Subject: Six-rotor crop-spraying drone

Hello,

We supply and service spraying machines for farm contractors. They want a battery-powered six-rotor drone for small, steep or wet fields where a tractor can't go. We expect to take 200 a year.

It has to carry 16 L (16 kg) of liquid and hover fully loaded for 0.16 h. Full thrust should be at least twice the loaded weight. It should spray at least 4 L/min at 3 bar, and operators must be able to aim each nozzle by hand, 25 degrees any way from plumb.

It must run on the pack we already stock: 12 cells, 44.4 V, 22 Ah, 237 x 160 x 106 mm, 6.1 kg, with a handle on one end. The tank must take our S100 x 8 screw caps.

Two people lift it from a van at the field's edge, so it may weigh 28 kg at most with the pack and an empty tank. Ready to fly, it may span 2.8 m over everything that turns. For transport it must stand in a 1.25 m square. It may never be higher than 0.75 m. Crews are not gentle: with the machine packed, a 100 N push on any rotor toward the frame must do no harm.

It works in its own spray drift, from 0 to 40 °C, and is rinsed with a garden hose afterwards. Contractors will hit trees. Our fitters should be able to change a whole arm beside the field with hand tools in half an hour.

We are aiming for a works cost of 5,500 euros without the pack. Please tell us early if something here drives the cost.

Regards,
Purchasing, spraying equipment

The designer's answer:

## What a full tank asks of six rotors

I budget 21.8 kg dry with the pack, so 37.8 kg full. That is 371 N, or 62 N a rotor. Twice the weight needs 124 N each; I size for 160 N at 4,400 rpm.

Hover time sets the propeller. At 792 mm diameter the ideal hover power is 62 x √(62 / (2 x 1.2 x 0.49)) = 450 W a rotor. At 55 % overall efficiency that is about 18 A, or 110 A for the machine. Using 80 % of the pack gives 0.8 x 22 / 110 = 0.16 h. Ideal power rises as diameter falls, so 600 mm propellers would leave about 0.12 h.

The rotors stand 850 mm from the centre and from each other, which leaves 58 mm between discs. The 2.8 m span would allow about 895 mm propellers, but they would make packing tight.

## Packing 2.5 m into a 1.25 m square

Fixed arms are out, with motors 1.7 m apart. Arms that swing sideways could be made to fit, but lift has no moment about an upright pin, so only the lock would take up the play in their joints. Arms that fold up would stand over 1 m high. So the arms fold down.

The hinge sits 410 mm from the centre with its pin 526 mm above the floor. The hanging arm ends 28 mm clear of the ground. An 895 mm propeller makes the arm 103 mm longer. Raising the hub by that much gives 772 mm of height; moving the hinges out gives 1,312 mm of width. Splitting it would use up most of both margins.

One-piece propellers fail too. The hanging rotors are about 530 mm apart, less than one propeller's length, and their axes are only 86 mm above the floor. Each blade therefore pivots and lies back along its arm in a foam holder.

## A hinge that thrust closes

The pin lies 28 mm under the arm's axis, so lift presses the end faces together. Full thrust gives 160 N x 0.44 m = 70 N m. Over about 41 mm between pin and contact, the 6 mm shoulder screw takes 1.7 kN, or 30 MPa in double shear. The lock on top then carries only the arm's weight and landing shocks. It is a bought M6 lever with a turned 60 degree cone bonded on, which draws a forked tongue inward as it is screwed down.

A heel on the outer half stops the arm at 90 degrees. The 100 N push gives 44 N m there: 4.2 kN on a 5 x 9.9 mm land, or 85 MPa. Both halves are milled from 7075.

## Tubes, and where the price decides

Carbon arms would be lighter and stiffer. At 5,500 euros I choose sawn aluminium tube of 35 mm: 1.5 mm wall inboard of the hinge, 1.2 mm outboard. The inner spar sees 160 N x 0.69 m = 110 N m where it leaves its block, or 87 MPa. The price is stiffness: about 14 N/mm at the motor, which with some 1.35 kg there bends at √(14,000 / 1.35) / 2π = 16 Hz. The flight controller must be tuned around that.

A moulded ABS fairing gives the round spar its box shape at the hub and carries no lift.

## Motors, pods and blades

The motors drive directly. At full speed, 2.77 kW over 461 rad/s is 6 N m, the peak rating; hover needs about 2.3 N m against 3.4 N m rated. Two sealed 6001 bearings carry the shaft, and the lower one takes the thrust.

The pod housing is sawn from an extruded profile, which forms the tube saddle and the controller's deck in one section. It is then milled. A clamp grips the tube, and a 4 mm dowel sets the rotor upright. Water that gets in would stand round the lamp's wires, so a 4 mm hole at the tube's end drains it through clamp and stalk head while the arm is out.

The blades are moulded in PA6-GF30. At 1,200 a year of each hand the moulds pay, where hand-laid carbon would strain the price. A 99 g blade with its mass centred 171 mm out pulls 0.099 x 0.171 x 461² = 3.60 kN. Beside the eye are 169 mm² of nylon, so 21 MPa on average; the peak at the eye's edge, and fatigue when warm and wet, are still to be worked out. Hub and top strap hold each pivot screw from both sides.

Flutter sets the blades' thickness. At 6.3 mm, warm, wet blades are estimated to flutter at 4,600 rpm, only 5 % above the 4,400 rpm limit. Aircraft usually keep at least 15 %, which is 5,060 rpm here. Torsional stiffness rises with the cube of thickness and flutter speed with the root of stiffness. I therefore make the section 12 % thicker, 7.1 mm at most: 4,600 x 1.12^1.5 = 5,450 rpm, less a little for the root, which doesn't grow.

## Hub, tank and pack

Two laser-cut 7075 plates, 2 mm thick and 40 mm apart, hold six extruded root blocks. Each block has six M4 screws a plate: 160 N x 720 mm / 42 mm / 6 = 460 N a screw. Canopy and skirt are vacuum-formed ABS, since 200 a year would not repay large injection moulds.

The tank is rotomoulded HDPE with a 3 mm wall, for the same reason. Its S100 x 8 neck leans 18 degrees forward, and a ridge behind it lets air under the deck escape while filling. The pack lies on the tank's deck and comes out at the rear with the canopy on. It drops between a lip and two tabs and is strapped down.

The legs are 20 mm tube, splayed 21 degrees onto skids 622 mm apart. Each pair stands 120 mm apart, so the side arms' nozzles fold in between them.

## Liquid and current

A bought diaphragm pump gives 5 L/min at 3.5 bar. A filter, flow meter and manifold lead to one nozzle position under each rotor. Six at 0.8 L/min make 4.8 L/min. Each stalk hangs from a ball swivel that turns 30 degrees each way. The front left one carries a twin nozzle of the same total flow.

Full throttle draws 6 x 71 = 426 A, so the main plug is rated 250 A, with 500 A peaks. A fuse that large would let a shorted arm lead burn, so each feed has its own, soldered to the distribution board: 100 A for a motor controller, 10 A for the pump, 3 A for the power module. At 1,000 A an arm's 5.3 mm² copper lead stands (115 x 5.3 / 1,000)² = 0.37 s; a 100 A fuse should open within a tenth. Each arm's supply pair runs inside the tubes. Folding draws out up to 45 mm of cable, which lies as loose turns in the outer tube. The hinge bore is 24 mm, so the 21 x 10.3 mm arm plug passes.

## Building and repairing it

Arm roots and posts go on the lower plate, then skirt and distribution board. The landing gear with the equipped tank follows, then avionics tray, upper plate, electronics and outer arms. Canopy, pack and propellers come last. The model's order still plugs the pack in before the propellers go on, which must be swapped for the fitters' safety. To change an arm, a fitter takes out the pack, takes off the canopy, undoes twelve M4 screws, unplugs leads and hose, and eases the skirt's edge past the screw head in the root block's side. Holes in the skirt reach the lower screws.

## Check against the brief

Liquid: met, 16 L with air space above it. Hover time: missed. The pieces add up to about 24.7 kg dry, which gives about 0.14 h; 0.16 h holds only at the budgeted mass. I see no cheap way to shed 2.9 kg, so a question to the buyer: is 0.14 h enough, or 0.16 h with 37.8 - 24.7 = 13 L? Both figures rest on the assumed 55 % efficiency, still to be measured on a stand. Dry mass: under 28 kg on either figure, to be weighed. Thrust: 2.6 times the loaded weight on budget, 2.4 at the higher mass; to be tested on a stand.

Span: met, 2,492 mm. Packed plan: met, about 1,106 x 1,019 mm over the blade holders, with the nozzles set plumb before folding. Height: met, 669 mm of 750. Aiming: met, 30 degrees for 25. Pack: met, 237 mm long in 239 mm between lip and tabs. Cap: the neck is drawn as S100 x 8, to be tried with your caps on the first mouldings. Spray rate: 4.8 L/min by rating, to be tested through the hoses. The 100 N push: 85 MPa by sum, to be load-tested. Arm change in half an hour: to be tested, and missed where a torn lead has blown the arm's fuse, which has to be soldered in the workshop. Bolted fuses within the fitter's reach must replace the soldered ones.

Drift, and 0 to 40 °C: to be tested, with the hover time at the cold end, where the pack gives less. Rinsing: missed so far. The hub bay is only splash-proof and drains through the belly, and the hinge seam is unsealed. The distribution and lamp boards are to be coated with silicone once soldered, and the plugs in hub and pods are to be packed with silicone grease. Still to be worked out before a hose test are jet-proof cases for flight controller, power module and receiver, with a vent for the barometer, and a seal for the hinge seam that doesn't hold its end faces apart. Satellite receiver, height radar, flow meter and main plug sit in the open without a stated water rating, so jet-proof ones must be specified. Cost: not costed; tube, extrusions, laser-cut plate and formed shells serve it. The likely driver is the thrust you ask for: with my margin, at 160 N a rotor, it takes six 3 kW motors and 80 A controllers; their prices must be asked first.

Three weak spots remain. The blades' flutter speed is only an estimate, so they need a spin test, warm and wet, up to 5,060 rpm. An arm that is let fall will probably dent its heel, so it needs a buffer or damper, to be sized for the fall. The main plug is the only isolator, and whether the fuses can break the pack's full short-circuit current is to be tested.

The model below has no jet-proof cases, sensors or main plug, and no hinge seals, board coating, plug grease, bolted fuses or heel buffers yet. All hold up its release; the hover time waits for the buyer's answer.

design.py (build123d, millimetres) builds the pieces and their assembly, and ends with product, the parts list, where each made piece names the folder of its shop programs. Its other words: bodies: what moves as one, the first standing still; joins: how the copies of a body hold; joints: a tree, each at 0 in the pose drawn; stops: copies that meet at the end of a range; cables: drawn only; order: each copy with the way it comes from, and how far; show: about six seconds of the product at work; comes_out: pulls right out; yearly: how many are made in a year; spec: the ratings, loads, sizes and flows of such a product; drives: what moves each axis; tools: tool points with their payload; balances: it walks, flies, swims or balances. Part 1 of 4:

FILE: design.py
"""Six-rotor crop-spraying drone, 16 L, with umbrella-folding arms and folding propellers. The front is -x."""

import functools
import math

from build123d import *


# Holes for ISO metric screws: clearance to ISO 273, coarse pitches
CLEAR = {3: 3.4, 4: 4.5, 5: 5.5, 6: 6.6}
PITCH = {3: 0.5, 4: 0.7, 5: 0.8, 6: 1, 8: 1.25}
THICK_WASHER = (15, 5.3, 2)  # DIN 7349 M5

# Layout
ARM_Z = 554
ARM_ANGLES = [30 + 60 * k for k in range(6)]
ARM_NAMES = ["rear right", "right", "front right", "front left", "left", "rear left"]
FOLD_R = 410
MOTOR_R = 850

# Hub; heights count from the arms' axes
HUB_PLAN = [  # a quarter of the outline at the seam: x, y and the corner's radius, which is negative where the wall is drawn in between the arms' lobes
    (179, 0, 40), (167, 48, -30), (167, 64, 14), (135, 122, 14), (114, 122, -45), (50, 144, -40), (31, 172, 14),
]
PLATE_T = 2
PLATE_INSET = 6.5
HUB_OPENING, DRIVER_HOLE = 164, 9
SEAL_W = 3  # keeps drips off the upper plate; the bay below is only splash-proof and drains through the belly
POST_T, POST_DEEP, POST_HOLE_IN, POST_WAIST = 8, 17, 14.5, 5
POST_SPOTS = [(0, 39), (4, 25)]  # wall of the outline and distance along it
EDGE_SCREW_Z = 10
GROMMET_R, GROMMET_ANGLES, GROMMET_HOLE, GROMMET_LIP = 86, (60, 300), 20, 1.4

# Canopy and skirt
SHELL_T, SHELL_DRAFT, SEAM_GAP, PAINT_T = 2, 6, 0.4, 0.04
DOMES = [(72, 390), (75, 450), (79, 500)]  # crown and radius of the rim and of the two terraces; the rim arches between the arms and dips over each
DOME_STEPS = [  # the edge of each terrace at STEP_Z
    [(-215, 66), (-100, 110), (-10, 139), (55, 117), (215, 80)],
    [(-215, 42), (-110, 86), (-10, 114), (36, 90), (215, 58)],
]
STEP_Z, STEP_SLOPE = 50, 35
VALLEY = [(3, 8), (7, 10), (75, 3)]  # the roof falls toward a rib on its centre line: y, and depth under the crown
SKIRT_DEEP, SKIRT_EDGE = 27, 4
BELLY_OPENING = [(84, 100), (82, 127), (50, 138)]  # a quarter of its outline
BELLY_CORNER = 8
ARM_NOTCH_PLAY = 0.6
ANTENNA_SPOT, ANTENNA_Z, ANTENNA_OUT, ANTENNA_H, ANTENNA_STUD = (4, 13), -12, 26, 118, 6.35

TUBE_D, TUBE_WALL, SPAR_WALL = 35, 1.2, 1.5
ROOT_W, ROOT_H, ROOT_CORNER, ROOT_WALL = 44, 40, 5, 1.4
ROOT_START, BLOCK_END, ROOT_BOX_END, ROOT_ROUND = 100, 160, 172, 322
ROOT_DRAFT, CORE_DRAFT = 1, 0.6
BLOCK_WALL, BLOCK_LUG, BLOCK_LUG_T, BLOCK_RIB, BLOCK_PLAY = 2, 13, 5, 8, 0.2  # the block that the spar is bonded into
BLOCK_SPOTS = [(x, y) for x in (105, 130, 155) for y in (-18, 18)]

# Fold coupling; x counts from the seam
SLEEVE_D, SLEEVE_L, SOCKET_DEEP, BOND = 39, 53, 37, 0.1
SLEEVE_FLAT, FLAT_W, RIB_SPAN, RIB_W, SLEEVE_BLEND = 20.2, 7, 42, 4, 6.5
CABLE_BORE, CABLE_Z, CABLE_EDGE = 24, -3.5, 1.5  # an XT90 plug passes
HINGE_PIN_X, HINGE_PIN, PIN_HOLE = 28, (4, 2.4, 4), 4.1  # flush ISO 8752 spring pins, which end in the tube's wall
CHIN_W, CHIN_L = 20, 20  # as wide as the shoulder of an ISO 7379 screw 6 x 20 is long
PIVOT_Z, PIVOT_D, PIVOT_PLAY, LUG_R, LUG_CUT, LUG_W, LUG_PLAY = -28, 6, 0.03, 7, 4, 10, 0.1
LUG_HEEL, HEEL_REACH, HEEL_LAND = -SLEEVE_FLAT - PIVOT_Z, 13, 5  # the land meets the chin when the arm hangs
TONGUE_W, TONGUE_TOP, TONGUE_BED, TONGUE_REACH, TONGUE_GAP = 18, 21.5, 16.5, 13.5, 0.3  # the tongue lies sunk in the inner half
LOCK_X, LOCK_SIZE, LOCK_COLLAR, LOCK_STUD, LOCK_TURNS = -6.5, 6, 10, 15, 5
LEVER_L, LEVER_H, LEVER_W, LEVER_T = 40, 10, 6, 3
CONE_D, CONE_TIP, CONE_L, CONE_ANGLE, CONE_DRAW = 11, 8, 4, 60, 0.15  # its seat lies outboard of it, so that it draws the seam shut
LEVER_ANGLES = [180, 40, 170, 0, 180, 0]
FOLD_RANGE = 90

# Motor pod; x counts from the motor's axis
POD_IN, POD_OUT, SADDLE_IN = -90, 40, -50
DECK_W, DECK_UNDER, DECK_FLOOR, DECK_TOP, DECK_WALL = 48, 18, 19.5, 38.5, 2
DECK_LUG_W, DECK_LUG_T = 11, 5  # under the motor's feet
EAR_W, EAR_T, CLAMP_EAR, CLAMP_GAP, CLAMP_WALL = 57, 6, 5, 1, 2
CLAMP_SCREWS = [(x, y) for x in (-30, 18) for y in (-23.5, 23.5)]  # tightened to 1 N m
CLAMP_SEAT, CLAMP_FOOT, CLAMP_FOOT_W = -4.5, -24, 14
ESC_SIZE, ESC_END_WALL = (84, 35, 18), 8
POCKET_R, BAY_MOUTH, BAY_MOUTH_L, LEAD_NOTCH = 3.5, 32, 12, (18, 22)  # the plugs are reached through the mouth, which the lens shuts
LID_T, LID_SCREWS = 1.5, [(POD_IN + ESC_END_WALL / 2, y) for y in (-18, 18)]
DOWEL_X, DOWEL_D, DOWEL_L, DOWEL_DEEP = POD_IN + ESC_END_WALL / 2, 4, 10, 7  # sets the pod upright on its tube
TUBE_END = 25  # the leads turn up round it
DRAIN_X, DRAIN_D = 28.5, 4  # through clamp and stalk head, between the tube's end and the lens
PHASE_X, PHASE_HOLE = 29, 12
BULLET_D, BULLET_L, BULLET_SLEEVE, BULLET_YS, BULLET_Z = 4, 8, (5.5, 14), (-6.5, 0, 6.5), 29  # 4 mm bullet plugs
LENS_SPIGOT, LENS_FLANGE, LENS_L, LENS_WALL, LENS_D = 6, 40, 18, 2, 35
LENS_SCREWS = [(y, 33) for y in (-20, 20)]
LAMP_D, BOARD_T, LAMP_PADS = 30, 1.6, 3

# Motor: 8318 outrunner on two 6001 bearings
BASE_Z = DECK_TOP + LID_T
BASE_D, BASE_TOP, BASE_PCD, BASE_BORE, BASE_WALL, BASE_PILOT, BASE_PILOT_H = 86, 66, 76, 24, 2.5, 32, 1.2
FOOT_ANGLES, FOOT_W, FOOT_T, FOOT_RELIEF, SPOKE_W = (60, 120, 240, 300), 10, 5.5, 6, 5  # air comes in between the feet
STATOR_D, STATOR_BORE, STATOR_Z, STATOR_H, STATOR_SHOULDER, COIL_OVER, SLOTS, POLES = 83, 56, 50, 18, 60, 3, 36, 42
RING_D, RING_BORE, RING_Z, RING_TOP = 92, 84, 48, 69.5
BELL_D, BELL_Z, BELL_ROOM, BELL_UNDER, BELL_TOP, BELL_BOSS_D, BELL_BOSS_TOP = 95, 66.5, 86, 72, 77, 44, 79
VANES, VANE_T, VANE_H, FAN_EYE, OUTLET_D, OUTLET_R = 12, 2, 3, 44, 20, 51  # the bell is a radial fan that blows out through slits in its rim
SHAFT_D, BEARING_D, BEARING_W, BEARING_GAP, BEARING_LAND = 12, 28, 8, 6, 17
PRELOAD_D, PRELOAD_BORE, PRELOAD_FREE, PRELOAD_FITTED = 27, 21, 3, 1.5  # the upper bearing floats on a wave washer; the lower one takes the thrust
SHAFT_HEAD_D, SHAFT_HEAD_H, SHAFT_SHORT, SHAFT_TAP, RETAINER_T = 16, 3, 0.8, 10, THICK_WASHER[2]
ROTOR_RPM = 4400  # 160 N of thrust on a full pack; 2800 in loaded hover
BEARING_ZS = [BASE_TOP - BEARING_W, BASE_TOP - 2 * BEARING_W - BEARING_GAP]

PROP_PCD, PIVOT_R, BLADE_ROOT_D, BLADE_ROOT_T, BLADE_TANG = 31, 31, 32, 9, 21
EYE_CORE, TANG_END_T, FLUTE_W, FLUTE_WEB, FLUTE_R, FLUTE_Y, FLUTE_FROM = 9, 5.8, 2.5, 3.5, 9.5, 3.3, 7  # flutes core the root out along the pull
PROP_HUB_T, PROP_BLOCK_W, PROP_BLOCK_TOP, WASHER_T, WASHER_D = 7, 32, 14.5, 1, 24
BUSH_D, BUSH_BORE, BUSH_PLAY, WASHER_BORE = 10, 6.1, 0.1, 10.5  # the screw clamps the bush, and the blade swings on it
WAVE_D, WAVE_FREE, WAVE_FITTED = 20, 3, 1.5  # the wave spring gives 0.4 N m of friction
BUSH_L = BLADE_ROOT_T + 2 * WASHER_T + WAVE_FITTED
STRAP_T, STRAP_WAIST, PROP_EAR_D = 4, 14, 26
BLADE_L, BLADE_PITCH, BLADE_CONE, BLADE_CAMBER = 365, 305, 0.9, 0.025
BLADE_ROWS = [  # distance from the pivot, chord, thickness, edge land, share of the full pitch angle
    (10, 30, 5.6, 4.8, 0), (22, 30, 5.6, 4.6, 0), (45, 40, 6.9, 2.6, 0.55), (75, 59, 7.1, 0.8, 0.95), (110, 70, 7.1, 0.8, 1),
    (160, 65, 6.8, 0.8, 1), (220, 52, 5.4, 0.8, 1), (290, 39, 3.6, 0.8, 1), (340, 30, 2.5, 0.8, 1), (BLADE_L, 21, 1.9, 0.8, 1),
]
AEROFOIL = [(0, 0), (0.1, 0.8), (0.3, 1), (0.55, 0.7), (0.8, 0.21), (0.9, 0.08), (1, 0)]  # share of the chord and of the thickness; mass well forward, against flutter
BLADE_TOE, ROTOR_STOW = 3, -4
PROP_HUB_Z = BELL_BOSS_TOP
BLADE_Z = PROP_HUB_Z + PROP_HUB_T + WASHER_T + BLADE_ROOT_T / 2
STRAP_Z = PROP_HUB_Z + PROP_HUB_T + BUSH_L

# Blade holder: firm EVA foam, 45 Shore C
HOLDER_RS, HOLDER_T, HOLDER_Y, HOLDER_Z = (610, 590, 585, 590, 605, 582), 20, (-36, 70), (-55, 115)
HOLDER_SLOT = (-28, 62, 83, 105)
HOLDER_MOUTH, HOLDER_GRIP, HOLDER_SLIT = 26, 2.5, 3

# Nozzle stalk
HEAD_SIZE, HEAD_SCREW_X, HEAD_BOSS, HEAD_BOSS_H, HEAD_TAP, PORT_DROP = (66, 38, 2.5), 19, 18, 20, 10, 9.5
SWIVEL_THREAD, SWIVEL_STUD, SWIVEL_D, SWIVEL_DROP, SWIVEL_BORE = 8, 8, 18, 9, 4  # a ball swivel aims each nozzle
BALL_D, BALL_NECK, BALL_REACH, BALL_SWING = 14, 7, 9, 30
STALK_LEANS = [(25, 147), (22, 50), (0, 0), (12, 283), (10, 228), (4, 290)]  # as set: the angle from plumb, and its bearing from the arm
STALK_D, STALK_WALL, STALK_L = 12, 1.5, 111
BEAD_L, WAIST_D, WAIST_L = 4, 10.8, 10  # on the swivel's spigot and on the stalk; each clamp sits behind a bead
SPIGOT_L = BEAD_L + WAIST_L
STALK_ROOT_D, STALK_ROOT_BORE, STALK_ROOT_L, STALK_GAP = 16, 10, 34, 4  # NBR spray hose for 20 bar; its braid is left out
STALK_CLAMP_D, STALK_CLAMP_W = 15.2, 7  # as crimped
STALK_CLAMP_DROPS = (WAIST_L / 2, SPIGOT_L + STALK_GAP + BEAD_L + WAIST_L / 2)
NOZZLE_SOCKET, NOZZLE_L, NOZZLE_D, TIP_D, TIP_H, VALVE_OUT = 12, 33, 18, 27, 22, 16
NOZZLE_ANGLES = [330, 290, 240, 303, 160, 130]
VALVE_DROP = 6
TWIN_ARM, TWIN_SPAN, TWIN_L = 3, 62, 22  # the front left nozzle has two tips of half the flow
HOSE_D, HOSE_SPOT, ROOT_HOSE_SPOT, TIE_RS = 6, (-12, -17), (-12, -19.5), (327, 520, 740)
MOUTH_HOSE_SPOT = (-19.5, -8)  # the hose passes through the open mouth of the blade holder

# Landing gear
LEG_D, SKID_D, RAIL_D, GEAR_WALL = 20, 18, 16, 1.5
LEG_X, LEG_SPLAY, SKID_Y, SKID_Z, SKID_L, SKID_CAP = 60, 21, 311, 12, 456, 14
CROSS_Z, RAIL_Z = 187, 328
TEE_WALL, TEE_L, TEE_BRANCH, TEE_BOLT, TEE_BOSS_D, TEE_BOSS_H, TEE_PLAY, TEE_DRAFT = 2.8, 40, 40, 27, 10, 13.5, 0.1, 0.5
TEE_BLEND, TEE_NECK = 1.5, 14  # the crotch and the socket's floor are rounded; a branch that is wider than its sleeve narrows toward it
SPLIT_GAP, CLAMP_DRAFT = 0.6, 4  # the slanted tees are two half shells
BUNDLE_OUT, BUNDLE_R, LEAD_TIES = 13.6, 3.6, [(0, 450), (3, 450), (3, 260)]  # the leg and height of each tie
CLIP_WALL, CLIP_GAP, CLIP_EAR, CLIP_CAP_T, CLIP_SADDLE_T = 2.5, 0.8, 7, 3, 8  # split clamps of radar and main plug
SEAT_W, SEAT_HEAD, SEAT_HEAD_L, SEAT_SOCKET, SEAT_L, SEAT_FLOOR, SEAT_BOLT = 38, 30, 13, 26, 44, 14, 32
SEAT_SCREWS = [(x, y) for x in (-13, 13) for y in (-7.5, 7.5)]

# Tank: 16 L, with 3 L of air over it; heights count from the floor
TANK_WALL, TANK_EDGE, TANK_ROUND = 3, 9, 20
TANK_BOTTOM, TANK_DECK, TANK_HALF, TANK_BELT = CROSS_Z + RAIL_D / 2, 380, 155, 183  # the waist lies between the legs, and the belt swells out behind them
NECK_TILT, HEEL_L = 18, 58  # the heel is square to the neck
TANK_SIDE = [(-118, 310), (-78, TANK_BOTTOM), (122, TANK_BOTTOM), (122 + HEEL_L, TANK_BOTTOM + HEEL_L * math.tan(math.radians(NECK_TILT))), (205, 240), (216, 292), (180, TANK_DECK), (-66, TANK_DECK)]
TANK_PLAN = [(-140, TANK_HALF), (68, TANK_HALF), (100, 212), (226, 46)]
TANK_END = [(122, TANK_BOTTOM), (TANK_BELT, 296), (TANK_BELT, 322), (116, TANK_DECK)]
TANK_CHEEK = [(216, 54, 292), (124, TANK_BELT, 308), (180, 60, TANK_DECK)]  # the facet beside the rear panel
NOSE_SIDE = [(-278, 326), (-262, 256), (-84, TANK_BOTTOM + 4), (-20, TANK_BOTTOM + 4), (-20, 346)]
NOSE_PLAN = [(-282, 46), (-100, 196), (-40, 116)]
NOSE_END = [(124, TANK_BOTTOM), (174, 280), (174, 306), (70, 350)]
SUMP_SIZE, SUMP_DEEP = (50, 70), 12
SPINE_XS, SPINE_W, SPINE_TOP = (-216, -36), 50, TANK_DECK - 4  # a ridge on the nose, through which the air under the deck reaches the neck
NECK_TOP, NECK_FOOT, NECK_D, NECK_BODY_D, NECK_THREAD, NECK_HOLE, NECK_EDGE = (-251, 424), (-210, 310), 100, (110, 120), 22, 70, 4
CAP_D, CAP_H, GASKET_T = 116, 19, 2
THREAD_LEAD, THREAD_HALVES, THREAD_START, THREAD_H, THREAD_CREST, THREAD_FLANKS, THREAD_PLAY = 8, 3, -18.5, 3, 1.6, (15, 30), 0.8  # buttress thread S100 x 8
NECK_ROOT = NECK_D - 2 * THREAD_H
OUTLET_HOLE = 14
BRACKET_X, BRACKET_Z, BRACKET_W, BRACKET_T, BRACKET_BEND = LEG_X - TEE_BOLT, 288, 24, 3, 3
INSERT_D, INSERT_L, INSERT_TAP = 8, 12, 10  # blind M5 thread
BOSS_D, BOSS_L, BOSS_FLANGE, BOSS_RISE = 16, 15, 26, 2  # an HDPE boss round each insert, spin-welded into a drilled hole
FLOAT_HOLE, FLOAT_SLOT = 7, 11  # holes and slots under thick washers take up the moulding's 1 %; the screws get 2 N m
TRAY_SCREW_XS, TRAY_SCREW_Y, PUMP_PLATE_SCREWS = (-30, 150), 42, [(100, -52), (100, 52)]

# Battery and its tray
BATTERY_X, BATTERY_SIZE = 74, (237, 160, 106)
TRAY_T, TRAY_W, TRAY_CORNER, TRAY_BEND, TRAY_PLAY = 2, 152, 4, 2, 1  # flat, and hidden under the pack
STOP_W, LIP_H, TAB_W, TAB_H = 120, 24, 20, 14.5  # the pack is slid up to the lip and drops in behind the two tabs
PAD_SIZE, PAD_CORNER, PAD_HOLE = (28, 120, 6), 4, 18
STRAP_X, BAND_W, BAND_T, STRAP_END = -2, 25, 1.5, 240
TRAY_Z = TANK_DECK + BOSS_RISE
BATTERY_Z = TRAY_Z + TRAY_T + PAD_SIZE[2]

# Pump, filter, flow meter and radar
PUMP_PLATE_T, PUMP_X, PUMP_L, PUMP_D, PUMP_W, PUMP_DROP, PUMP_HEAD_L = 4, 22, 123, 50, 76, 39, 40
PUMP_FEET = [(x, y) for x in (80, 122) for y in (-31, 31)]
PORT_X, METER_SPOT, METER_SCREW = PUMP_X + 15, (118, 98), 23
FILTER_Y, FILTER_OUT, FILTER_D, FILTER_PORT, FILTER_DROP = -190, 34, 38, 26, 70  # the filter hangs from the front cross tube, between the left legs
PUMP_PLATE_Z = TANK_BOTTOM - BOSS_RISE - PUMP_PLATE_T
PUMP_Z = PUMP_PLATE_Z - PUMP_DROP
RADAR_Y, RADAR_SIZE = 168, (56, 60, 30)
MANIFOLD_D, MANIFOLD_H, MANIFOLD_SCREW = 56, 20, 12

# Electronics
VOLTS = 44.4
PDB_D, PDB_T, PDB_STAND, PDB_SCREW_R = 128, 2, 8, 52
XT90_W, XT90_H, XT90_SOCKET, XT90_PLUG, XT90_NOSE, XT90_PITCH, XT90_HOLE, XT90_REACH = 21, 10.3, 27, 20, 11, 10.9, 3.8, 24.6  # Amass XT90PW; its reach counts from the pins
PDB_PIN_R = 50
ARM_FUSE, ARM_FUSE_R, LEAD_FUSE, LEAD_FUSE_R = (11, 8, 5), 24, (8, 3, 3), 19  # size, and distance from the board's centre
PDB_LEADS = {"battery": (180, 36, 24, 7.5), "pump": (300, 30, 6, 1.7), "module": (60, 30, 5, 1.2)}  # angle, radius, spacing and hole of each pair of wire pads
PDB_SCREW_ANGLES = (60, 120, 240, 300)
TRAY_STAND, AVIONICS_TRAY, AVIONICS_T = 22, (84, 104), 1.5
FC_SIZE, PMU_SIZE, RECEIVER_SIZE, MODULE_X, STICKY_SIZE = (72, 46, 16), (40, 54, 14), (36, 46, 13), 118, (30, 40, 2)
PUCK_R, PUCK_D, PUCK_H = 202, 56, 13

LOWER_Z = ARM_Z - ROOT_H / 2 - PLATE_T
UPPER_Z = ARM_Z + ROOT_H / 2
PDB_Z = LOWER_Z + PLATE_T + PDB_STAND
ALONG_X = (0, 90, 0)
FROM_BASE = (Align.CENTER, Align.CENTER, Align.MIN)
FROM_TOP = (Align.CENTER, Align.CENTER, Align.MAX)


def sin(degrees):
    return math.sin(math.radians(degrees))


def cos(degrees):
    return math.cos(math.radians(degrees))


def tan(degrees):
    return math.tan(math.radians(degrees))


def polar(angle, radius, across=0):
    return radius * cos(angle) - across * sin(angle), radius * sin(angle) + across * cos(angle)


def on_circle(diameter, angles):
    return [polar(angle, diameter / 2) for angle in angles]


def both_sides(half):
    """A closed outline from its half on the +y side."""
    return [*half, *[(x, -y, *rest) for x, y, *rest in reversed(half) if y]]


def inset(corners, by):
    """The corners of an outline whose sides are moved inward."""
    turn = math.copysign(1, sum(a[0] * b[1] - a[1] * b[0] for a, b in zip(corners, [*corners[1:], corners[0]])))
    moved = []
    for before, here, after in zip([corners[-1], *corners], corners, [*corners[1:], corners[0]]):
        a, b = (Vector(here) - Vector(before)).normalized(), (Vector(after) - Vector(here)).normalized()
        shift = Vector(-a.Y - b.Y, a.X + b.X) * (turn * by / (1 + a.dot(b)))
        moved.append((here[0] + shift.X, here[1] + shift.Y))
    return moved


def outline(corners, radius=0, plane=Plane.XY):
    with BuildSketch(plane) as sketch:
        with BuildLine():
            Polyline(*corners, close=True)
        make_face()
        if radius:
            fillet(sketch.vertices(), radius)
    return sketch.sketch


def turned(profile):
    """A solid of revolution about z from (radius, z) corners."""
    with BuildPart() as body:
        revolve(outline(profile, plane=Plane.XZ), Axis.Z)
    return body.part


def tube(diameter, bore, length):
    with BuildPart() as body:
        Cylinder(diameter / 2, length, align=FROM_BASE)
        Cylinder(bore / 2, length, align=FROM_BASE, mode=Mode.SUBTRACT)
    return body.part


def drilled(diameter, depth):
    """A blind hole down from z = 0, with the drill's point."""
    return turned([(0, 0), (diameter / 2, 0), (diameter / 2, -depth), (0, -depth - diameter / 2 / tan(59))])


def tapped(size, depth):
    """A blind thread down from z = 0 over its deeper core hole."""
    core, floor = size - PITCH[size], depth + 3 * PITCH[size]
    return turned([(0, 0), (size / 2, 0), (size / 2, -depth), (core / 2, -depth), (core / 2, -floor), (0, -floor - core / 2 / tan(59))])


# ---------------------------------------------------------------- hub


def four_quarters(quarter):
    return both_sides([*quarter, *[(-x, *rest) for x, *rest in reversed(quarter)]])


def hub_outline(by, z=0):
    """The outline at the seam, moved inward."""
    corners = four_quarters(HUB_PLAN)
    spots = inset([corner[:2] for corner in corners], by)
    with BuildSketch(Plane.XY.offset(z)) as sketch:
        arcs = []
        for before, here, after, (_, _, radius) in zip([spots[-1], *spots], map(Vector, spots), [*spots[1:], spots[0]], corners):
            a, b = (Vector(before) - here).normalized(), (Vector(after) - here).normalized()
            r, half = abs(radius - by), a.get_angle(b) / 2
            arcs.append((here + a * r / tan(half), here + (a + b).normalized() * (r / sin(half) - r), here + b * r / tan(half)))
        with BuildLine():
            for arc, following in zip(arcs, [*arcs[1:], arcs[0]]):
                ThreePointArc(*arc)
                Line(arc[2], following[0])
        make_face()
    return sketch.sketch


def wall_place(wall, along, sx=1, sy=1):
    """A place on the hub's outline: x points out of the wall."""
    a, b = (Vector(x * sx, y * sy) for x, y, _ in HUB_PLAN[wall:wall + 2])
    way = (b - a).normalized()
    return Plane(a + way * along, x_dir=Vector(way.Y, -way.X) * sx * sy, z_dir=(0, 0, 1)).location


def on_wall(place, z):
    """On the outside of the drafted wall at height z, with z pointing out of it."""
    return place * Pos(-abs(z) * tan(SHELL_DRAFT), 0, z) * Rot(0, 90 - math.copysign(SHELL_DRAFT, z), 0)


POST_PLACES = [wall_place(*spot, sx, sy) for spot in POST_SPOTS for sx in (1, -1) for sy in (1, -1)]
ANTENNA_PLACES = [wall_place(*ANTENNA_SPOT, s, s) for s in (1, -1)]
ROOT_SCREWS = [polar(angle, *spot) for angle in ARM_ANGLES for spot in BLOCK_SPOTS]
POST_SCREWS = [tuple((place * Pos(-POST_HOLE_IN, 0, 0)).position)[:2] for place in POST_PLACES]
PDB_SCREWS = on_circle(2 * PDB_SCREW_R, PDB_SCREW_ANGLES)
WIRE_PADS = {name: [polar(angle, radius, s * spacing / 2) for s in (-1, 1)] for name, (angle, radius, spacing, _) in PDB_LEADS.items()}
GROMMETS = on_circle(2 * GROMMET_R, GROMMET_ANGLES) + WIRE_PADS["battery"]
MANIFOLD_SCREWS = [(-MANIFOLD_SCREW, 0), (MANIFOLD_SCREW, 0)]
LEGS = [(sx, sy) for sy in (-1, 1) for sx in (-1, 1)]
LEG_TOP = (LOWER_Z - SKID_Z) / cos(LEG_SPLAY)
LEG_TOP_Y = SKID_Y - LEG_TOP * sin(LEG_SPLAY)
SEAT_HOLES = [(sx * LEG_X + x, sy * LEG_TOP_Y + y) for sx, sy in LEGS for x, y in SEAT_SCREWS]


def make_lower_plate():
    with BuildPart() as plate:
        extrude(hub_outline(PLATE_INSET), PLATE_T, dir=(0, 0, 1))
        with Locations(*ROOT_SCREWS, *POST_SCREWS, *SEAT_HOLES, *MANIFOLD_SCREWS):
            Hole(CLEAR[4] / 2)
        with Locations(*PDB_SCREWS):
            Hole(CLEAR[3] / 2)
        with Locations(*GROMMETS):
            Hole(GROMMET_HOLE / 2)
    return plate.part


def make_upper_plate():
    with BuildPart() as plate:
        extrude(hub_outline(PLATE_INSET), PLATE_T, dir=(0, 0, 1))
        Hole(HUB_OPENING / 2)
        with Locations(*SEAT_HOLES):
            Hole(DRIVER_HOLE / 2)  # the legs come off with the plate on
        with Locations(*ROOT_SCREWS, *POST_SCREWS):
            Hole(CLEAR[4] / 2)
    return plate.part


def make_canopy_seal():
    with BuildPart() as seal:
        extrude(hub_outline(PLATE_INSET - SEAL_W), SEAL_W, dir=(0, 0, 1))
        extrude(hub_outline(PLATE_INSET), SEAL_W, dir=(0, 0, 1), mode=Mode.SUBTRACT)
    return seal.part


def post_corners():
    """x runs out of the hub, y up; the outer edge follows canopy and skirt."""
    face, top, back, step = -SHELL_T - 0.05, ROOT_H / 2, -SHELL_T - POST_DEEP, 7
    half = [(face, 0), (face - top * tan(SHELL_DRAFT), top), (back, top), (back, step), (back + POST_WAIST, step - POST_WAIST)]
    return both_sides(half)


POST_TAP, POST_EDGE_TAP = 7.5, 7
POST_END_HOLES = [Pos(-POST_HOLE_IN, s * ROOT_H / 2, 0) * Rot(-90 * s, 0, 0) for s in (1, -1)]
POST_EDGE_HOLES = [Rot(-90, 0, 0) * on_wall(Location(), z) * Pos(0, 0, -SHELL_T) for z in (EDGE_SCREW_Z, -EDGE_SCREW_Z)]


def make_hub_post():
    with BuildPart() as post:
        extrude(outline(post_corners(), plane=Plane.XY.offset(-POST_T / 2)), POST_T, dir=(0, 0, 1))
        with Locations(*POST_END_HOLES):
            add(tapped(4, POST_TAP), mode=Mode.SUBTRACT)
        with Locations(*POST_EDGE_HOLES):
            add(tapped(3, POST_EDGE_TAP), mode=Mode.SUBTRACT)
    return post.part


def dome(top, radius, wall):
    with BuildPart() as ball:
        with Locations(Pos(0, 0, top - radius) * Rot(*ALONG_X)):
            Sphere(radius - wall)
    return ball.part


def valley(wall):
    """What the valley takes out of the upper terrace."""
    top, radius = DOMES[-1]
    half = [*[(y, top - depth) for y, depth in VALLEY], (VALLEY[-1][0], top + 10)]
    with BuildPart() as cut:
        section = outline(inset([*half, *[(-y, z) for y, z in reversed(half)]], -wall), plane=Plane.YZ)
        axis = Axis((0, 0, top - radius), (0, 1, 0))
        revolve(section.rotate(axis, -25), axis, 50)
    return cut.part


ROOF_FOOT, ROOF_TOP = 15, DOMES[-1][0] + 3


def canopy_roof(wall):
    """The rim's dome with the two terraces on it."""
    with BuildPart() as roof:
        add(dome(*DOMES[0], wall))
        for terrace, half in zip(DOMES[1:], DOME_STEPS):
            with BuildPart(mode=Mode.ADD):
                levels = [(z, (z - STEP_Z) * tan(STEP_SLOPE) + wall / cos(STEP_SLOPE)) for z in (ROOF_FOOT, ROOF_TOP)]
                loft([outline(both_sides([(x, y - by) for x, y in half]), plane=Plane.XY.offset(z)) for z, by in levels], ruled=True)
                add(dome(*terrace, wall), mode=Mode.INTERSECT)
    return roof.part


def canopy_body(wall=0, below=0):
    """The canopy as one solid; with wall, the room inside it."""
    with BuildPart() as body:
        add(canopy_roof(wall))
        loft([hub_outline(wall + z * tan(SHELL_DRAFT), z) for z in (-below, ROOF_TOP)], ruled=True, mode=Mode.INTERSECT)
        add(valley(wall), mode=Mode.SUBTRACT)
    return body.part


@functools.cache
def skirt_body(wall=0, above=0):
    with BuildPart() as body:
        loft([hub_outline(wall - z * tan(SHELL_DRAFT), z) for z in (wall - SKIRT_DEEP, above)], ruled=True)
        fillet(body.faces().sort_by(Axis.Z)[0].edges(), SKIRT_EDGE - wall)
    return body.part


NOTCH_W, NOTCH_H = ROOT_W + 2 * ARM_NOTCH_PLAY, ROOT_H + 2 * ARM_NOTCH_PLAY
NOTCH_FROM, NOTCH_TO = 155, 195


def arm_notches():
    with BuildPart() as notches:
        with PolarLocations((NOTCH_FROM + NOTCH_TO) / 2, 6, ARM_ANGLES[0]):
            Box(NOTCH_TO - NOTCH_FROM, NOTCH_W, NOTCH_H)
    return notches.part


def make_canopy():
    with BuildPart() as canopy:
        add(canopy_body(0, -SEAM_GAP / 2))
        add(canopy_body(SHELL_T, 1), mode=Mode.SUBTRACT)
        add(arm_notches(), mode=Mode.SUBTRACT)
        with Locations(*[on_wall(place, EDGE_SCREW_Z) for place in POST_PLACES]):
            Cylinder(CLEAR[3] / 2, 4 * SHELL_T, mode=Mode.SUBTRACT)
    return canopy.part


def belly_opening():
    return outline(four_quarters(BELLY_OPENING), BELLY_CORNER)


def make_skirt():
    with BuildPart() as skirt:
        add(skirt_body(0, -SEAM_GAP / 2))
        add(skirt_body(SHELL_T, 1), mode=Mode.SUBTRACT)
        add(arm_notches(), mode=Mode.SUBTRACT)
        with BuildSketch():
            add(belly_opening())
            with Locations(*ROOT_SCREWS):
                Circle(DRIVER_HOLE / 2)  # an arm comes off with skirt and legs on
        extrude(amount=-SKIRT_DEEP, mode=Mode.SUBTRACT)
        with Locations(*[on_wall(place, -EDGE_SCREW_Z) for place in POST_PLACES]):
            Cylinder(CLEAR[3] / 2, 4 * SHELL_T, mode=Mode.SUBTRACT)
        with Locations(*[on_wall(place, ANTENNA_Z) for place in ANTENNA_PLACES]):
            Cylinder(CLEAR[6] / 2, 4 * SHELL_T, mode=Mode.SUBTRACT)  # SMA bulkhead
    return skirt.part


# ---------------------------------------------------------------- arms

ROOT_END = FOLD_R - SLEEVE_L + SOCKET_DEEP
FAIRING_END = FOLD_R - SLEEVE_L  # it runs flush into the coupling
SPAR_PIN = FOLD_R - HINGE_PIN_X
BLOCK_PIN_X = (ROOT_START + BLOCK_END) / 2


def box_section(x, by=0):
    """The root's box, drafted both ways from the parting."""
    w, h, lean = ROOT_W / 2 - by, ROOT_H / 2 - by, ROOT_H / 2 * tan(ROOT_DRAFT)
    with BuildSketch() as section:
        Polygon((w, 0), (w - lean, h), (lean - w, h), (-w, 0), (lean - w, -h), (w - lean, -h), align=None)
        fillet([v for v in section.vertices() if abs(v.Y) > 1], max(ROOT_CORNER - by, 1.5))
    corners = sorted(((v.X, v.Y) for v in section.vertices()), key=lambda p: round(math.degrees(math.atan2(p[1], p[0])), 3) % 360)
    sides = []
    for a, b in zip(corners, [*corners[1:], corners[0]]):
        side = min(section.edges(), key=lambda e: (e @ 0.5 - (Vector(a) + Vector(b)) / 2).length)
        sides.append(Edge.make_line(a, b) if side.geom_type == GeomType.LINE else Edge.make_three_point_arc(a, side @ 0.5, b))
    return Plane.YZ.offset(x) * Wire(sides)


def round_section(x, diameter):
    """A circle in as many arcs as the box has sides."""
    cuts = [0, 30, 60, 120, 150, 180, 210, 240, 300, 330, 360]
    return Plane.YZ.offset(x) * Wire([Edge.make_three_point_arc(*on_circle(diameter, (a, (a + b) / 2, b))) for a, b in zip(cuts, cuts[1:])])


@functools.cache
def root_body():
    neck = [round_section(x, SLEEVE_D) for x in (ROOT_ROUND, FAIRING_END)]
    return Solid.make_loft([box_section(BLOCK_END), box_section(ROOT_BOX_END), *neck], ruled=True)


@functools.cache
def root_core():
    slope, bore = tan(CORE_DRAFT), TUBE_D + BOND
    sections = [box_section(BLOCK_END, ROOT_WALL - (ROOT_BOX_END - BLOCK_END) * slope), box_section(ROOT_BOX_END, ROOT_WALL),
                round_section(ROOT_ROUND, bore + 2 * (FAIRING_END - ROOT_ROUND) * slope), round_section(FAIRING_END, bore)]
    return Solid.make_loft(sections, ruled=True)


def make_arm_root():
    with BuildPart() as root:
        add(root_body())
        add(root_core(), mode=Mode.SUBTRACT)
    return root.part


def make_root_spar():
    with BuildPart() as spar:
        with Locations((ROOT_START, 0, 0)):
            add(tube(TUBE_D, TUBE_D - 2 * SPAR_WALL, ROOT_END - ROOT_START), rotation=ALONG_X)
        with Locations((SPAR_PIN, 0)):
            Cylinder(PIN_HOLE / 2, 2 * TUBE_D, mode=Mode.SUBTRACT)
        with Locations((BLOCK_PIN_X, 0, 0)):
            Cylinder(PIN_HOLE / 2, TUBE_D, rotation=(-90, 0, 0), align=FROM_BASE, mode=Mode.SUBTRACT)
    return spar.part


def block_section():
    """A sleeve with four lugs for the hub's plates, and a rib for the screw that clocks the spar."""
    sleeve = TUBE_D / 2 + BLOCK_WALL
    with BuildSketch() as section:
        Circle(sleeve)
        Rectangle(ROOT_W / 2, BLOCK_RIB, align=(Align.MIN, Align.CENTER))
        with GridLocations(ROOT_W - BLOCK_LUG, ROOT_H - BLOCK_LUG_T, 2, 2):
            Rectangle(BLOCK_LUG, BLOCK_LUG_T)
        fillet([v for v in section.vertices() if abs(math.hypot(v.X, v.Y) - sleeve) < 0.01 and abs(v.Y) > 1], 1)
        Circle((TUBE_D + BLOCK_PLAY) / 2, mode=Mode.SUBTRACT)
    return section.sketch


BLOCK_PIN = Pos(BLOCK_PIN_X, ROOT_W / 2, 0) * Rot(-90, 0, 0)


def make_root_block():
    with BuildPart() as block:
        extrude(Plane.YZ.offset(ROOT_START) * block_section(), BLOCK_END - ROOT_START, dir=(1, 0, 0))
        with Locations(*[(x, y, s * (ROOT_H - BLOCK_LUG_T) / 2) for x, y in BLOCK_SPOTS for s in (1, -1)]):
            Cylinder(2, BLOCK_LUG_T, mode=Mode.SUBTRACT)  # M4
        with Locations(BLOCK_PIN):
            Cylinder(2, ROOT_W / 2, align=FROM_TOP, mode=Mode.SUBTRACT)  # M4
    return block.part


def sleeve_section(*pads):
    """The coupling's section, with pads (width, z from, z to) blended into it."""
    with BuildSketch() as section:
        Circle(SLEEVE_D / 2)
        Rectangle(RIB_SPAN, RIB_W)
        Rectangle(FLAT_W, 2 * SLEEVE_FLAT)
        for width, low, high in pads:
            with Locations((0, (low + high) / 2)):
                Rectangle(width, high - low)
        offset(amount=SLEEVE_BLEND)
        offset(amount=-SLEEVE_BLEND)
    return section.sketch


def hinge_half(way, *pads):
    """What both halves share; way is +1 outboard of the seam."""
    with BuildPart() as half:
        extrude(Plane.YZ * sleeve_section(), SLEEVE_L, dir=(way, 0, 0))
        extrude(Plane.YZ * sleeve_section((CHIN_W, -SLEEVE_FLAT, 0), *pads), CHIN_L, dir=(way, 0, 0))
        mouth, floor, socket = SLEEVE_L, SLEEVE_L - SOCKET_DEEP, (TUBE_D + BOND) / 2
        add(turned([(0, floor), (socket, floor), (socket, mouth - 0.5), (socket + 0.5, mouth), (0, mouth)]), rotation=(0, 90 * way, 0), mode=Mode.SUBTRACT)
        with Locations((0, 0, CABLE_Z)):
            bore = [(0, 0), (CABLE_BORE / 2 + CABLE_EDGE, 0), (CABLE_BORE / 2, CABLE_EDGE), (CABLE_BORE / 2, floor), (0, floor)]
            add(turned(bore), rotation=(0, 90 * way, 0), mode=Mode.SUBTRACT)
        with Locations((way * HINGE_PIN_X, 0)):
            Cylinder(HINGE_PIN[0] / 2, 2 * SLEEVE_FLAT, mode=Mode.SUBTRACT)
    return half.part


def make_inner_hinge():
    r, flat = LUG_R, LUG_R - LUG_CUT
    ear = [(-CHIN_L, -SLEEVE_FLAT), (-CHIN_L, -SLEEVE_FLAT - 1), (-flat, PIVOT_Z - r), (flat, PIVOT_Z - r), (r, PIVOT_Z - flat), (r, PIVOT_Z + flat),
           (flat, PIVOT_Z + r), (0, PIVOT_Z + r), (0, -SLEEVE_FLAT)]
    with BuildPart() as hinge:
        extrude(outline(ear, plane=Plane.XZ), CHIN_W / 2, both=True)
        Box(2 * SLEEVE_L, LUG_W + LUG_PLAY, 2 * SLEEVE_L, mode=Mode.SUBTRACT)
        add(hinge_half(-1))
        with Locations((0, 0, PIVOT_Z)):
            Cylinder(PIVOT_D / 2, CHIN_W, rotation=(90, 0, 0), mode=Mode.SUBTRACT)
        with Locations((LOCK_X, 0, 0)):
            Cylinder(LOCK_SIZE / 2, SLEEVE_FLAT, align=FROM_BASE, mode=Mode.SUBTRACT)  # M6 for the lock lever
        with Locations((0, 0, TONGUE_BED)):
            Box(TONGUE_REACH + TONGUE_GAP, SLEEVE_D, SLEEVE_FLAT, align=(Align.MAX, Align.CENTER, Align.MIN), mode=Mode.SUBTRACT)
    return hinge.part


def make_outer_hinge():
    r, flat, heel, toe = LUG_R, LUG_R - LUG_CUT, LUG_HEEL, PIVOT_Z - HEEL_REACH
    lug = [(CHIN_L, -SLEEVE_FLAT), (CHIN_L, -SLEEVE_FLAT - 1), (0, toe), (-heel, toe), (-heel, toe + HEEL_LAND), (-r, PIVOT_Z + flat),
           (-flat, PIVOT_Z + r), (0, PIVOT_Z + r), (0, -SLEEVE_FLAT)]
    with BuildPart() as hinge:
        add(hinge_half(1, (TONGUE_W, 0, TONGUE_TOP)))
        extrude(outline(lug, plane=Plane.XZ), (LUG_W - LUG_PLAY) / 2, both=True)
        with Locations((0, 0, TONGUE_TOP)):
            Box(TONGUE_REACH, TONGUE_W, TONGUE_TOP - TONGUE_BED - TONGUE_GAP, align=(Align.MAX, Align.CENTER, Align.MAX))
        with Locations((LOCK_X + CLEAR[LOCK_SIZE] / 2, 0, TONGUE_BED)):
            Box(TONGUE_REACH, CLEAR[LOCK_SIZE], TONGUE_TOP, align=(Align.MAX, Align.CENTER, Align.MIN), mode=Mode.SUBTRACT)
        with Locations((LOCK_X + CONE_DRAW, 0, TONGUE_TOP)):
            Cone(0, CONE_D / 2, CONE_POINT, align=FROM_TOP, mode=Mode.SUBTRACT)
        with Locations((0, 0, PIVOT_Z)):
            Cylinder(PIVOT_D / 2, CHIN_W, rotation=(90, 0, 0), mode=Mode.SUBTRACT)
    return hinge.part


CONE_TAPER = tan(CONE_ANGLE / 2)
CONE_POINT, CONE_RISE = CONE_D / 2 / CONE_TAPER, (CONE_D - CONE_TIP) / 2 / CONE_TAPER
CONE_BORE, CONE_Z = LOCK_SIZE + BOND, TONGUE_TOP - CONE_RISE + CONE_DRAW / CONE_TAPER


def make_lock_cone():
    return turned([(CONE_BORE / 2, 0), (CONE_TIP / 2, 0), (CONE_D / 2, CONE_RISE), (CONE_D / 2, CONE_L), (CONE_BORE / 2, CONE_L)])


TUBE_START = FOLD_R + SLEEVE_L - SOCKET_DEEP
TUBE_L = MOTOR_R + TUBE_END - TUBE_START
TUBE_PIN = FOLD_R + HINGE_PIN_X - TUBE_START
TUBE_DOWEL = MOTOR_R + DOWEL_X - TUBE_START


def make_arm_tube():
    with BuildPart() as arm:
        add(tube(TUBE_D, TUBE_D - 2 * TUBE_WALL, TUBE_L), rotation=ALONG_X)
        with Locations((TUBE_PIN, 0)):
            Cylinder(PIN_HOLE / 2, 2 * TUBE_D, mode=Mode.SUBTRACT)
        with Locations((TUBE_DOWEL, 0)):
            Cylinder(PIN_HOLE / 2, TUBE_D, align=FROM_BASE, mode=Mode.SUBTRACT)
    return arm.part


# ---------------------------------------------------------------- pods

BASE_SCREWS = on_circle(BASE_PCD, FOOT_ANGLES)
LID_TAP, LENS_TAP, DOWEL_HOLE = 7.5, 7.5, DOWEL_D + 0.05
LENS_HOLES = [Pos(POD_OUT, y, z) * Rot(*ALONG_X) for y, z in LENS_SCREWS]
HEAD_SCREWS = [(-HEAD_SCREW_X, 0), (HEAD_SCREW_X, 0)]
CLAMP_NOTCH_W = 9
ESC_X = POD_IN + ESC_END_WALL + ESC_SIZE[0] / 2 + 0.5
ESC_END = ESC_X + ESC_SIZE[0] / 2


def pod_section(flange=0):
    """flange: the span of the profile's top, which the lugs are cut from."""
    side, ear, low = TUBE_D / 2 + 1.5, EAR_W / 2, CLAMP_GAP / 2
    half = [(ear, low), (ear, low + EAR_T), (side, low + EAR_T), (side, DECK_UNDER), (DECK_W / 2, DECK_UNDER), (DECK_W / 2, DECK_TOP)]
    with BuildSketch() as section:
        Polygon(*half, *[(-y, z) for y, z in reversed(half)], align=None)
        fillet([v for v in section.vertices() if 1 < v.Y < DECK_TOP - 1 and abs(v.Y - DECK_UNDER) > 1], 2)
        with Locations((0, DECK_TOP)):
            Rectangle(flange or DECK_W, DECK_LUG_T, align=(Align.CENTER, Align.MAX))
        Circle(TUBE_D / 2, mode=Mode.SUBTRACT)
    return section.sketch


def deck_plan():
    with BuildSketch() as plan:
        with Locations(((POD_IN + POD_OUT) / 2, 0)):
            Rectangle(POD_OUT - POD_IN, DECK_W)
        with Locations(*[(x, 0) for x, y in BASE_SCREWS[:2]]):
            SlotCenterToCenter(2 * BASE_SCREWS[0][1], DECK_LUG_W, rotation=90)
        fillet([v for v in plan.vertices() if abs(abs(v.Y) - DECK_W / 2) < 0.01 and POD_IN + 1 < v.X < POD_OUT - 1], 5.5)
    return plan.sketch


def pod_pocket():
    """The controller's bed and the bay for its plugs, open at the outboard end."""
    side, neck = DECK_W / 2 - DECK_WALL, POD_OUT - BAY_MOUTH_L
    half = [(POD_IN + ESC_END_WALL, side), (neck - POCKET_R, side), (neck + POCKET_R, BAY_MOUTH / 2), (POD_OUT + 10, BAY_MOUTH / 2)]
    return outline(both_sides(half), POCKET_R)


def lead_notch():
    length, width = LEAD_NOTCH
    with BuildSketch() as notch:
        with Locations((POD_OUT, 0)):
            RectangleRounded(2 * length, width, POCKET_R)
    return notch.sketch


def make_pod_housing():
    with BuildPart() as pod:
        extrude(Plane.YZ.offset(POD_IN) * pod_section(), POD_OUT - POD_IN, dir=(1, 0, 0))
        extrude(Plane.XY.offset(DECK_TOP) * deck_plan(), DECK_LUG_T, dir=(0, 0, -1))
        with Locations((POD_IN, 0, DECK_UNDER)):
            Box(SADDLE_IN - POD_IN, EAR_W, DECK_UNDER, align=(Align.MIN, Align.CENTER, Align.MAX), mode=Mode.SUBTRACT)
        extrude(Plane.XY.offset(DECK_FLOOR) * pod_pocket(), DECK_TOP, dir=(0, 0, 1), mode=Mode.SUBTRACT)
        extrude(lead_notch(), DECK_TOP, dir=(0, 0, 1), mode=Mode.SUBTRACT)
        with Locations(*[(x, y, DECK_TOP) for x, y in BASE_SCREWS]):
            Hole(CLEAR[4] / 2, DECK_LUG_T)
        with Locations(*[(x, y, DECK_TOP) for x, y in LID_SCREWS]):
            add(tapped(3, LID_TAP), mode=Mode.SUBTRACT)
        with Locations(*LENS_HOLES):
            add(tapped(3, LENS_TAP), mode=Mode.SUBTRACT)
        with Locations(Pos(DOWEL_X, 0, DECK_UNDER) * Rot(180, 0, 0)):
            add(drilled(DOWEL_HOLE, DOWEL_DEEP), mode=Mode.SUBTRACT)
        with Locations(*CLAMP_SCREWS):
            Cylinder(2, EAR_T + 4, align=FROM_BASE, mode=Mode.SUBTRACT)  # M4
    return pod.part


def clamp_section():
    with BuildSketch() as section:
        Circle(TUBE_D / 2 + CLAMP_WALL)
        Rectangle(EAR_W, 2 * CLAMP_EAR)
        Rectangle(CLAMP_FOOT_W, -2 * CLAMP_FOOT)
        fillet([v for v in section.vertices() if v.Y < 0], 1.5)
        Circle(TUBE_D / 2, mode=Mode.SUBTRACT)
        with Locations((0, -CLAMP_GAP / 2)):
            Rectangle(2 * EAR_W, EAR_W, align=(Align.CENTER, Align.MIN), mode=Mode.SUBTRACT)
    return section.sketch


def make_pod_clamp():
    with BuildPart() as clamp:
        extrude(Plane.YZ.offset(SADDLE_IN) * clamp_section(), POD_OUT - SADDLE_IN, dir=(1, 0, 0))
        with BuildSketch(Plane.XY.offset(CLAMP_SEAT)):
            with Locations(*[(x, y + math.copysign(CLAMP_NOTCH_W / 2, y)) for x, y in CLAMP_SCREWS]):
                SlotOverall(2 * CLAMP_NOTCH_W, CLAMP_NOTCH_W, rotation=90)
        extrude(amount=CLAMP_FOOT, mode=Mode.SUBTRACT)
        with Locations(*CLAMP_SCREWS):
            Hole(CLEAR[4] / 2)
        with Locations(*HEAD_SCREWS):
            Hole(1.5)  # M3
        with Locations((DRAIN_X, 0)):
            Hole(DRAIN_D / 2)
    return clamp.part


def make_pod_lid():
    with BuildPart() as lid:
        with BuildSketch():
            add(deck_plan())
            Circle(BASE_PILOT / 2 + 0.1, mode=Mode.SUBTRACT)
            with Locations((PHASE_X, 0)):
                Circle(PHASE_HOLE / 2, mode=Mode.SUBTRACT)
            with Locations(*BASE_SCREWS):
                Circle(CLEAR[4] / 2, mode=Mode.SUBTRACT)
            with Locations(*LID_SCREWS):
                Circle(CLEAR[3] / 2, mode=Mode.SUBTRACT)
        extrude(amount=LID_T)
    return lid.part


def lens_profiles():
    """Outside and inside of the lens; z runs out of the pod from its end face."""
    lean, spigot, cup, seat = tan(1), (TUBE_D - BOND) / 2, LENS_D / 2, LAMP_D / 2 + 0.1
    outside = [(0, -LENS_SPIGOT), (spigot - LENS_SPIGOT * lean, -LENS_SPIGOT), (spigot, 0), (cup, LENS_WALL), (cup - 0.5, LENS_L - 4), (cup - 4, LENS_L - 1), (0, LENS_L)]
    inside = [(0, -LENS_SPIGOT), (seat + LENS_SPIGOT * lean, -LENS_SPIGOT), (seat, 0), (seat - 0.9, 0), (seat - 1.1, LENS_L - 5), (cup - 5, LENS_L - 1 - LENS_WALL), (0, LENS_L - LENS_WALL)]
    return outside, inside

def make_lamp_lens():
    """-x is up; the flange goes on over the end of the deck."""
    outside, inside = lens_profiles()
    with BuildPart() as lens:
        add(turned(outside))
        with BuildSketch():
            Circle(LENS_FLANGE / 2)
            add(outline(both_sides([(-BASE_Z, DECK_W / 2), (-DECK_UNDER, DECK_W / 2), (0, LENS_FLANGE / 2 - 1)]), 2))
            with Locations(*[(-z, y) for y, z in LENS_SCREWS]):
                Circle(CLEAR[3] / 2, mode=Mode.SUBTRACT)
        extrude(amount=LENS_WALL)
        fillet([e for e in lens.edges().filter_by(GeomType.CIRCLE) if abs(e.radius - LENS_D / 2) < 0.01], LENS_WALL / 2)
        add(turned(inside), mode=Mode.SUBTRACT)
    return lens.part


def make_lamp_board():
    with BuildPart() as board:
        Cylinder(LAMP_D / 2, BOARD_T, align=FROM_BASE)
    return board.part


# ---------------------------------------------------------------- motors

PROP_SCREWS = on_circle(PROP_PCD, (45, 135, 225, 315))
LEAD_IN, GLUE_PLAY, PILOT_PLAY, BEARING_PRESS, BEARING_SLIP, SHAFT_PRESS = 0.4, 0.04, 0.04, 0.02, 0.02, 0.03
CUTTER_R = 3.1  # inside corners of windows and fan


def base_profile():
    seat, tight, easy, pilot, top, c = (STATOR_BORE - GLUE_PLAY) / 2, (BEARING_D - BEARING_PRESS) / 2, (BEARING_D + BEARING_SLIP) / 2, BASE_PILOT / 2, BASE_TOP, LEAD_IN
    end, foot, lower, upper = BASE_Z - BASE_PILOT_H, BASE_Z + FOOT_T, BEARING_ZS[1] + BEARING_W, BEARING_ZS[0] - PRELOAD_FITTED
    outside = [(seat - c, top), (seat, top - c), (seat, STATOR_Z), (STATOR_SHOULDER / 2, STATOR_Z), (STATOR_SHOULDER / 2, foot), (BASE_D / 2, foot), (BASE_D / 2, BASE_Z),
               (pilot, BASE_Z), (pilot, end + c), (pilot - c, end)]
    inside = [(tight + c, end), (tight, end + c), (tight, lower), (BASE_BORE / 2, lower), (BASE_BORE / 2, upper), (easy, upper), (easy, top - c), (easy + c, top)]
    return outside, inside


def between_spokes(inner, outer, angles, width):
    """What is left of a ring between radial spokes, with a cutter's corners."""
    with BuildSketch() as gaps:
        Circle(outer / 2)
        Circle(inner / 2, mode=Mode.SUBTRACT)
        for angle in angles:
            Rectangle(outer, width, rotation=angle, align=(Align.MIN, Align.CENTER), mode=Mode.SUBTRACT)
        offset(amount=-CUTTER_R, kind=Kind.INTERSECTION)
        offset(amount=CUTTER_R)
    return gaps.sketch


BASE_SLEEVE = BEARING_D + 2 * BASE_WALL


def base_windows():
    return between_spokes(BASE_SLEEVE, STATOR_BORE - 2 * BASE_WALL, FOOT_ANGLES, SPOKE_W)


def base_relief():
    return between_spokes(BASE_SLEEVE, BASE_D + 4 * CUTTER_R, FOOT_ANGLES, FOOT_W)


def make_motor_base():
    outside, inside = base_profile()
    with BuildPart() as base:
        add(turned(outside + inside))
        extrude(base_relief(), BASE_Z + FOOT_RELIEF, dir=(0, 0, 1), mode=Mode.SUBTRACT)
        extrude(base_windows(), BASE_TOP, dir=(0, 0, 1), mode=Mode.SUBTRACT)
        with Locations(*BASE_SCREWS):
            Hole(2)  # M4
    return base.part


def bell_profile():
    seat, c = (RING_D + GLUE_PLAY) / 2, LEAD_IN
    outside = [(BELL_BOSS_D / 2 - c, BELL_BOSS_TOP), (BELL_BOSS_D / 2, BELL_BOSS_TOP - c), (BELL_BOSS_D / 2, BELL_TOP), (BELL_D / 2 - 1.5, BELL_TOP), (BELL_D / 2, BELL_TOP - 1.5), (BELL_D / 2, BELL_Z)]
    inside = [(seat + c, BELL_Z), (seat, BELL_Z + c), (seat, RING_TOP), (BELL_ROOM / 2, RING_TOP), (BELL_ROOM / 2, BELL_UNDER), (SHAFT_D / 2, BELL_UNDER), (SHAFT_D / 2, BELL_BOSS_TOP - c), (SHAFT_D / 2 + c, BELL_BOSS_TOP)]
    return outside, inside


VANE_ANGLES = [360 / VANES * k for k in range(VANES)]
OUTLET_ANGLES = [angle + 180 / VANES for angle in VANE_ANGLES]


def fan_pockets():
    return between_spokes(FAN_EYE, BELL_ROOM, VANE_ANGLES, VANE_T)


def make_motor_bell():
    outside, inside = bell_profile()
    with BuildPart() as bell:
        add(turned(outside + inside))
        extrude(Plane.XY.offset(BELL_UNDER) * fan_pockets(), VANE_H, dir=(0, 0, 1), mode=Mode.SUBTRACT)
        with Locations(*[(*polar(angle, OUTLET_R), BELL_UNDER) for angle in OUTLET_ANGLES]):
            Cylinder(OUTLET_D / 2, VANE_H, align=FROM_BASE, mode=Mode.SUBTRACT)
        with Locations(*[(x, y, BELL_BOSS_TOP) for x, y in PROP_SCREWS]):
            Hole(1.5)  # M3
    return bell.part


SHAFT_END = BEARING_ZS[1] + SHAFT_SHORT


def shaft_profile():
    r, head, top, c = SHAFT_D / 2, (SHAFT_HEAD_D - PILOT_PLAY) / 2, BELL_BOSS_TOP + SHAFT_HEAD_H, LEAD_IN
    tight = r + SHAFT_PRESS / 2
    return [(r - c, SHAFT_END), (r, SHAFT_END + c), (r, BELL_UNDER - 3 * c), (tight, BELL_UNDER - 2 * c), (tight, BELL_BOSS_TOP), (head, BELL_BOSS_TOP), (head, top - c), (head - c, top)]


def make_motor_shaft():
    profile = shaft_profile()
    with BuildPart() as shaft:
        add(turned([(0, profile[0][1]), *profile, (0, profile[-1][1])]))
        with Locations(Pos(0, 0, SHAFT_END) * Rot(180, 0, 0)):
            add(tapped(5, SHAFT_TAP), mode=Mode.SUBTRACT)
    return shaft.part


SPACER_OUT, SPACER_BORE = 16, SHAFT_D + 0.2


def make_bearing_spacer():
    return tube(SPACER_OUT, SPACER_BORE, BEARING_GAP)


# ---------------------------------------------------------------- propellers

PIVOTS = [(0, PIVOT_R), (0, -PIVOT_R)]
PROP_BLOCK_L = 2 * (PIVOT_R - BLADE_ROOT_D / 2 / cos(BLADE_TOE) - (PROP_BLOCK_W / 2 - 2) * tan(BLADE_TOE))


def make_propeller_hub():
    with BuildPart() as hub:
        with BuildSketch() as block:
            RectangleRounded(PROP_BLOCK_W, PROP_BLOCK_L, 2)
        extrude(amount=PROP_BLOCK_TOP)
        with BuildSketch():
            add(block.sketch)
            SlotCenterToCenter(2 * PIVOT_R, PROP_EAR_D, rotation=90)
            offset(amount=SLEEVE_BLEND)
            offset(amount=-SLEEVE_BLEND)
        extrude(amount=PROP_HUB_T)
        Hole(SHAFT_HEAD_D / 2)
        with Locations(*PROP_SCREWS):
            Hole(CLEAR[3] / 2)
        with Locations(*PIVOTS):
            Hole(3)  # M6
    return hub.part


def make_propeller_strap():
    with BuildPart() as strap:
        with BuildSketch() as plan:
            with Locations(*PIVOTS):
                Circle(PROP_EAR_D / 2)
            Rectangle(STRAP_WAIST, 2 * PIVOT_R)
            fillet([v for v in plan.vertices() if abs(v.Y) < PIVOT_R - 1], 8)
            with Locations(*PIVOTS):
                Circle(3.1, mode=Mode.SUBTRACT)
        extrude(amount=STRAP_T)
    return strap.part


def make_blade_bush():
    return tube(BUSH_D, BUSH_BORE, BUSH_L)


def blade_row(x):
    """Chord, thickness, land, slope and height at x, eased between the rows."""
    k = max(i for i, row in enumerate(BLADE_ROWS[:-1]) if row[0] <= x)
    before, a, b, after = BLADE_ROWS[max(k - 1, 0)], BLADE_ROWS[k], BLADE_ROWS[k + 1], BLADE_ROWS[min(k + 2, len(BLADE_ROWS) - 1)]
    span = b[0] - a[0]
    t = (x - a[0]) / span

    def rate(p, q, r, i):
        first, second = ((v[i] - u[i]) / (v[0] - u[0]) if v is not u else None for u, v in ((p, q), (q, r)))
        first, second = second if first is None else first, first if second is None else second
        return 2 * first * second / (first + second) if first * second > 0 else 0

    chord, thick, land, share = ((1 + 2 * t) * (1 - t) ** 2 * a[i] + t * t * (3 - 2 * t) * b[i] + span * t * (1 - t) * ((1 - t) * rate(before, a, b, i) - t * rate(a, b, after, i)) for i in range(1, 5))
    return chord, thick, land, share * BLADE_PITCH / (math.tau * (x + PIVOT_R)), max(x - BLADE_ROWS[1][0], 0) * tan(BLADE_CONE)


BLADE_STATIONS = [BLADE_ROWS[0][0] + (BLADE_L - BLADE_ROWS[0][0]) * k / 30 for k in range(31)]


def camber_line(x, hand, u):
    """The middle of the section at share u of its chord; the leading edge is toward hand * y."""
    chord, thick, land, slope, rise = blade_row(x)
    y, camber = chord * (0.5 - u), min(x / 100, 1) * BLADE_CAMBER * chord
    return Vector(x, hand * y, rise + y * slope + 4 * camber * u * (1 - u))


def blade_section(x, hand):
    """A cambered aerofoil with a land at each edge."""
    thick, land = blade_row(x)[1:3]
    skins = [[camber_line(x, hand, u) + Vector(0, 0, side * (land + full * (thick - land)) / 2) for u, full in AEROFOIL] for side in (1, -1)]
    spots = [u for u, full in AEROFOIL]
    upper, lower = skins
    return Wire([Edge.make_spline(upper, parameters=spots), Edge.make_line(upper[-1], lower[-1]), Edge.make_spline(lower[::-1], parameters=[1 - u for u in spots[::-1]]), Edge.make_line(lower[0], upper[0])])
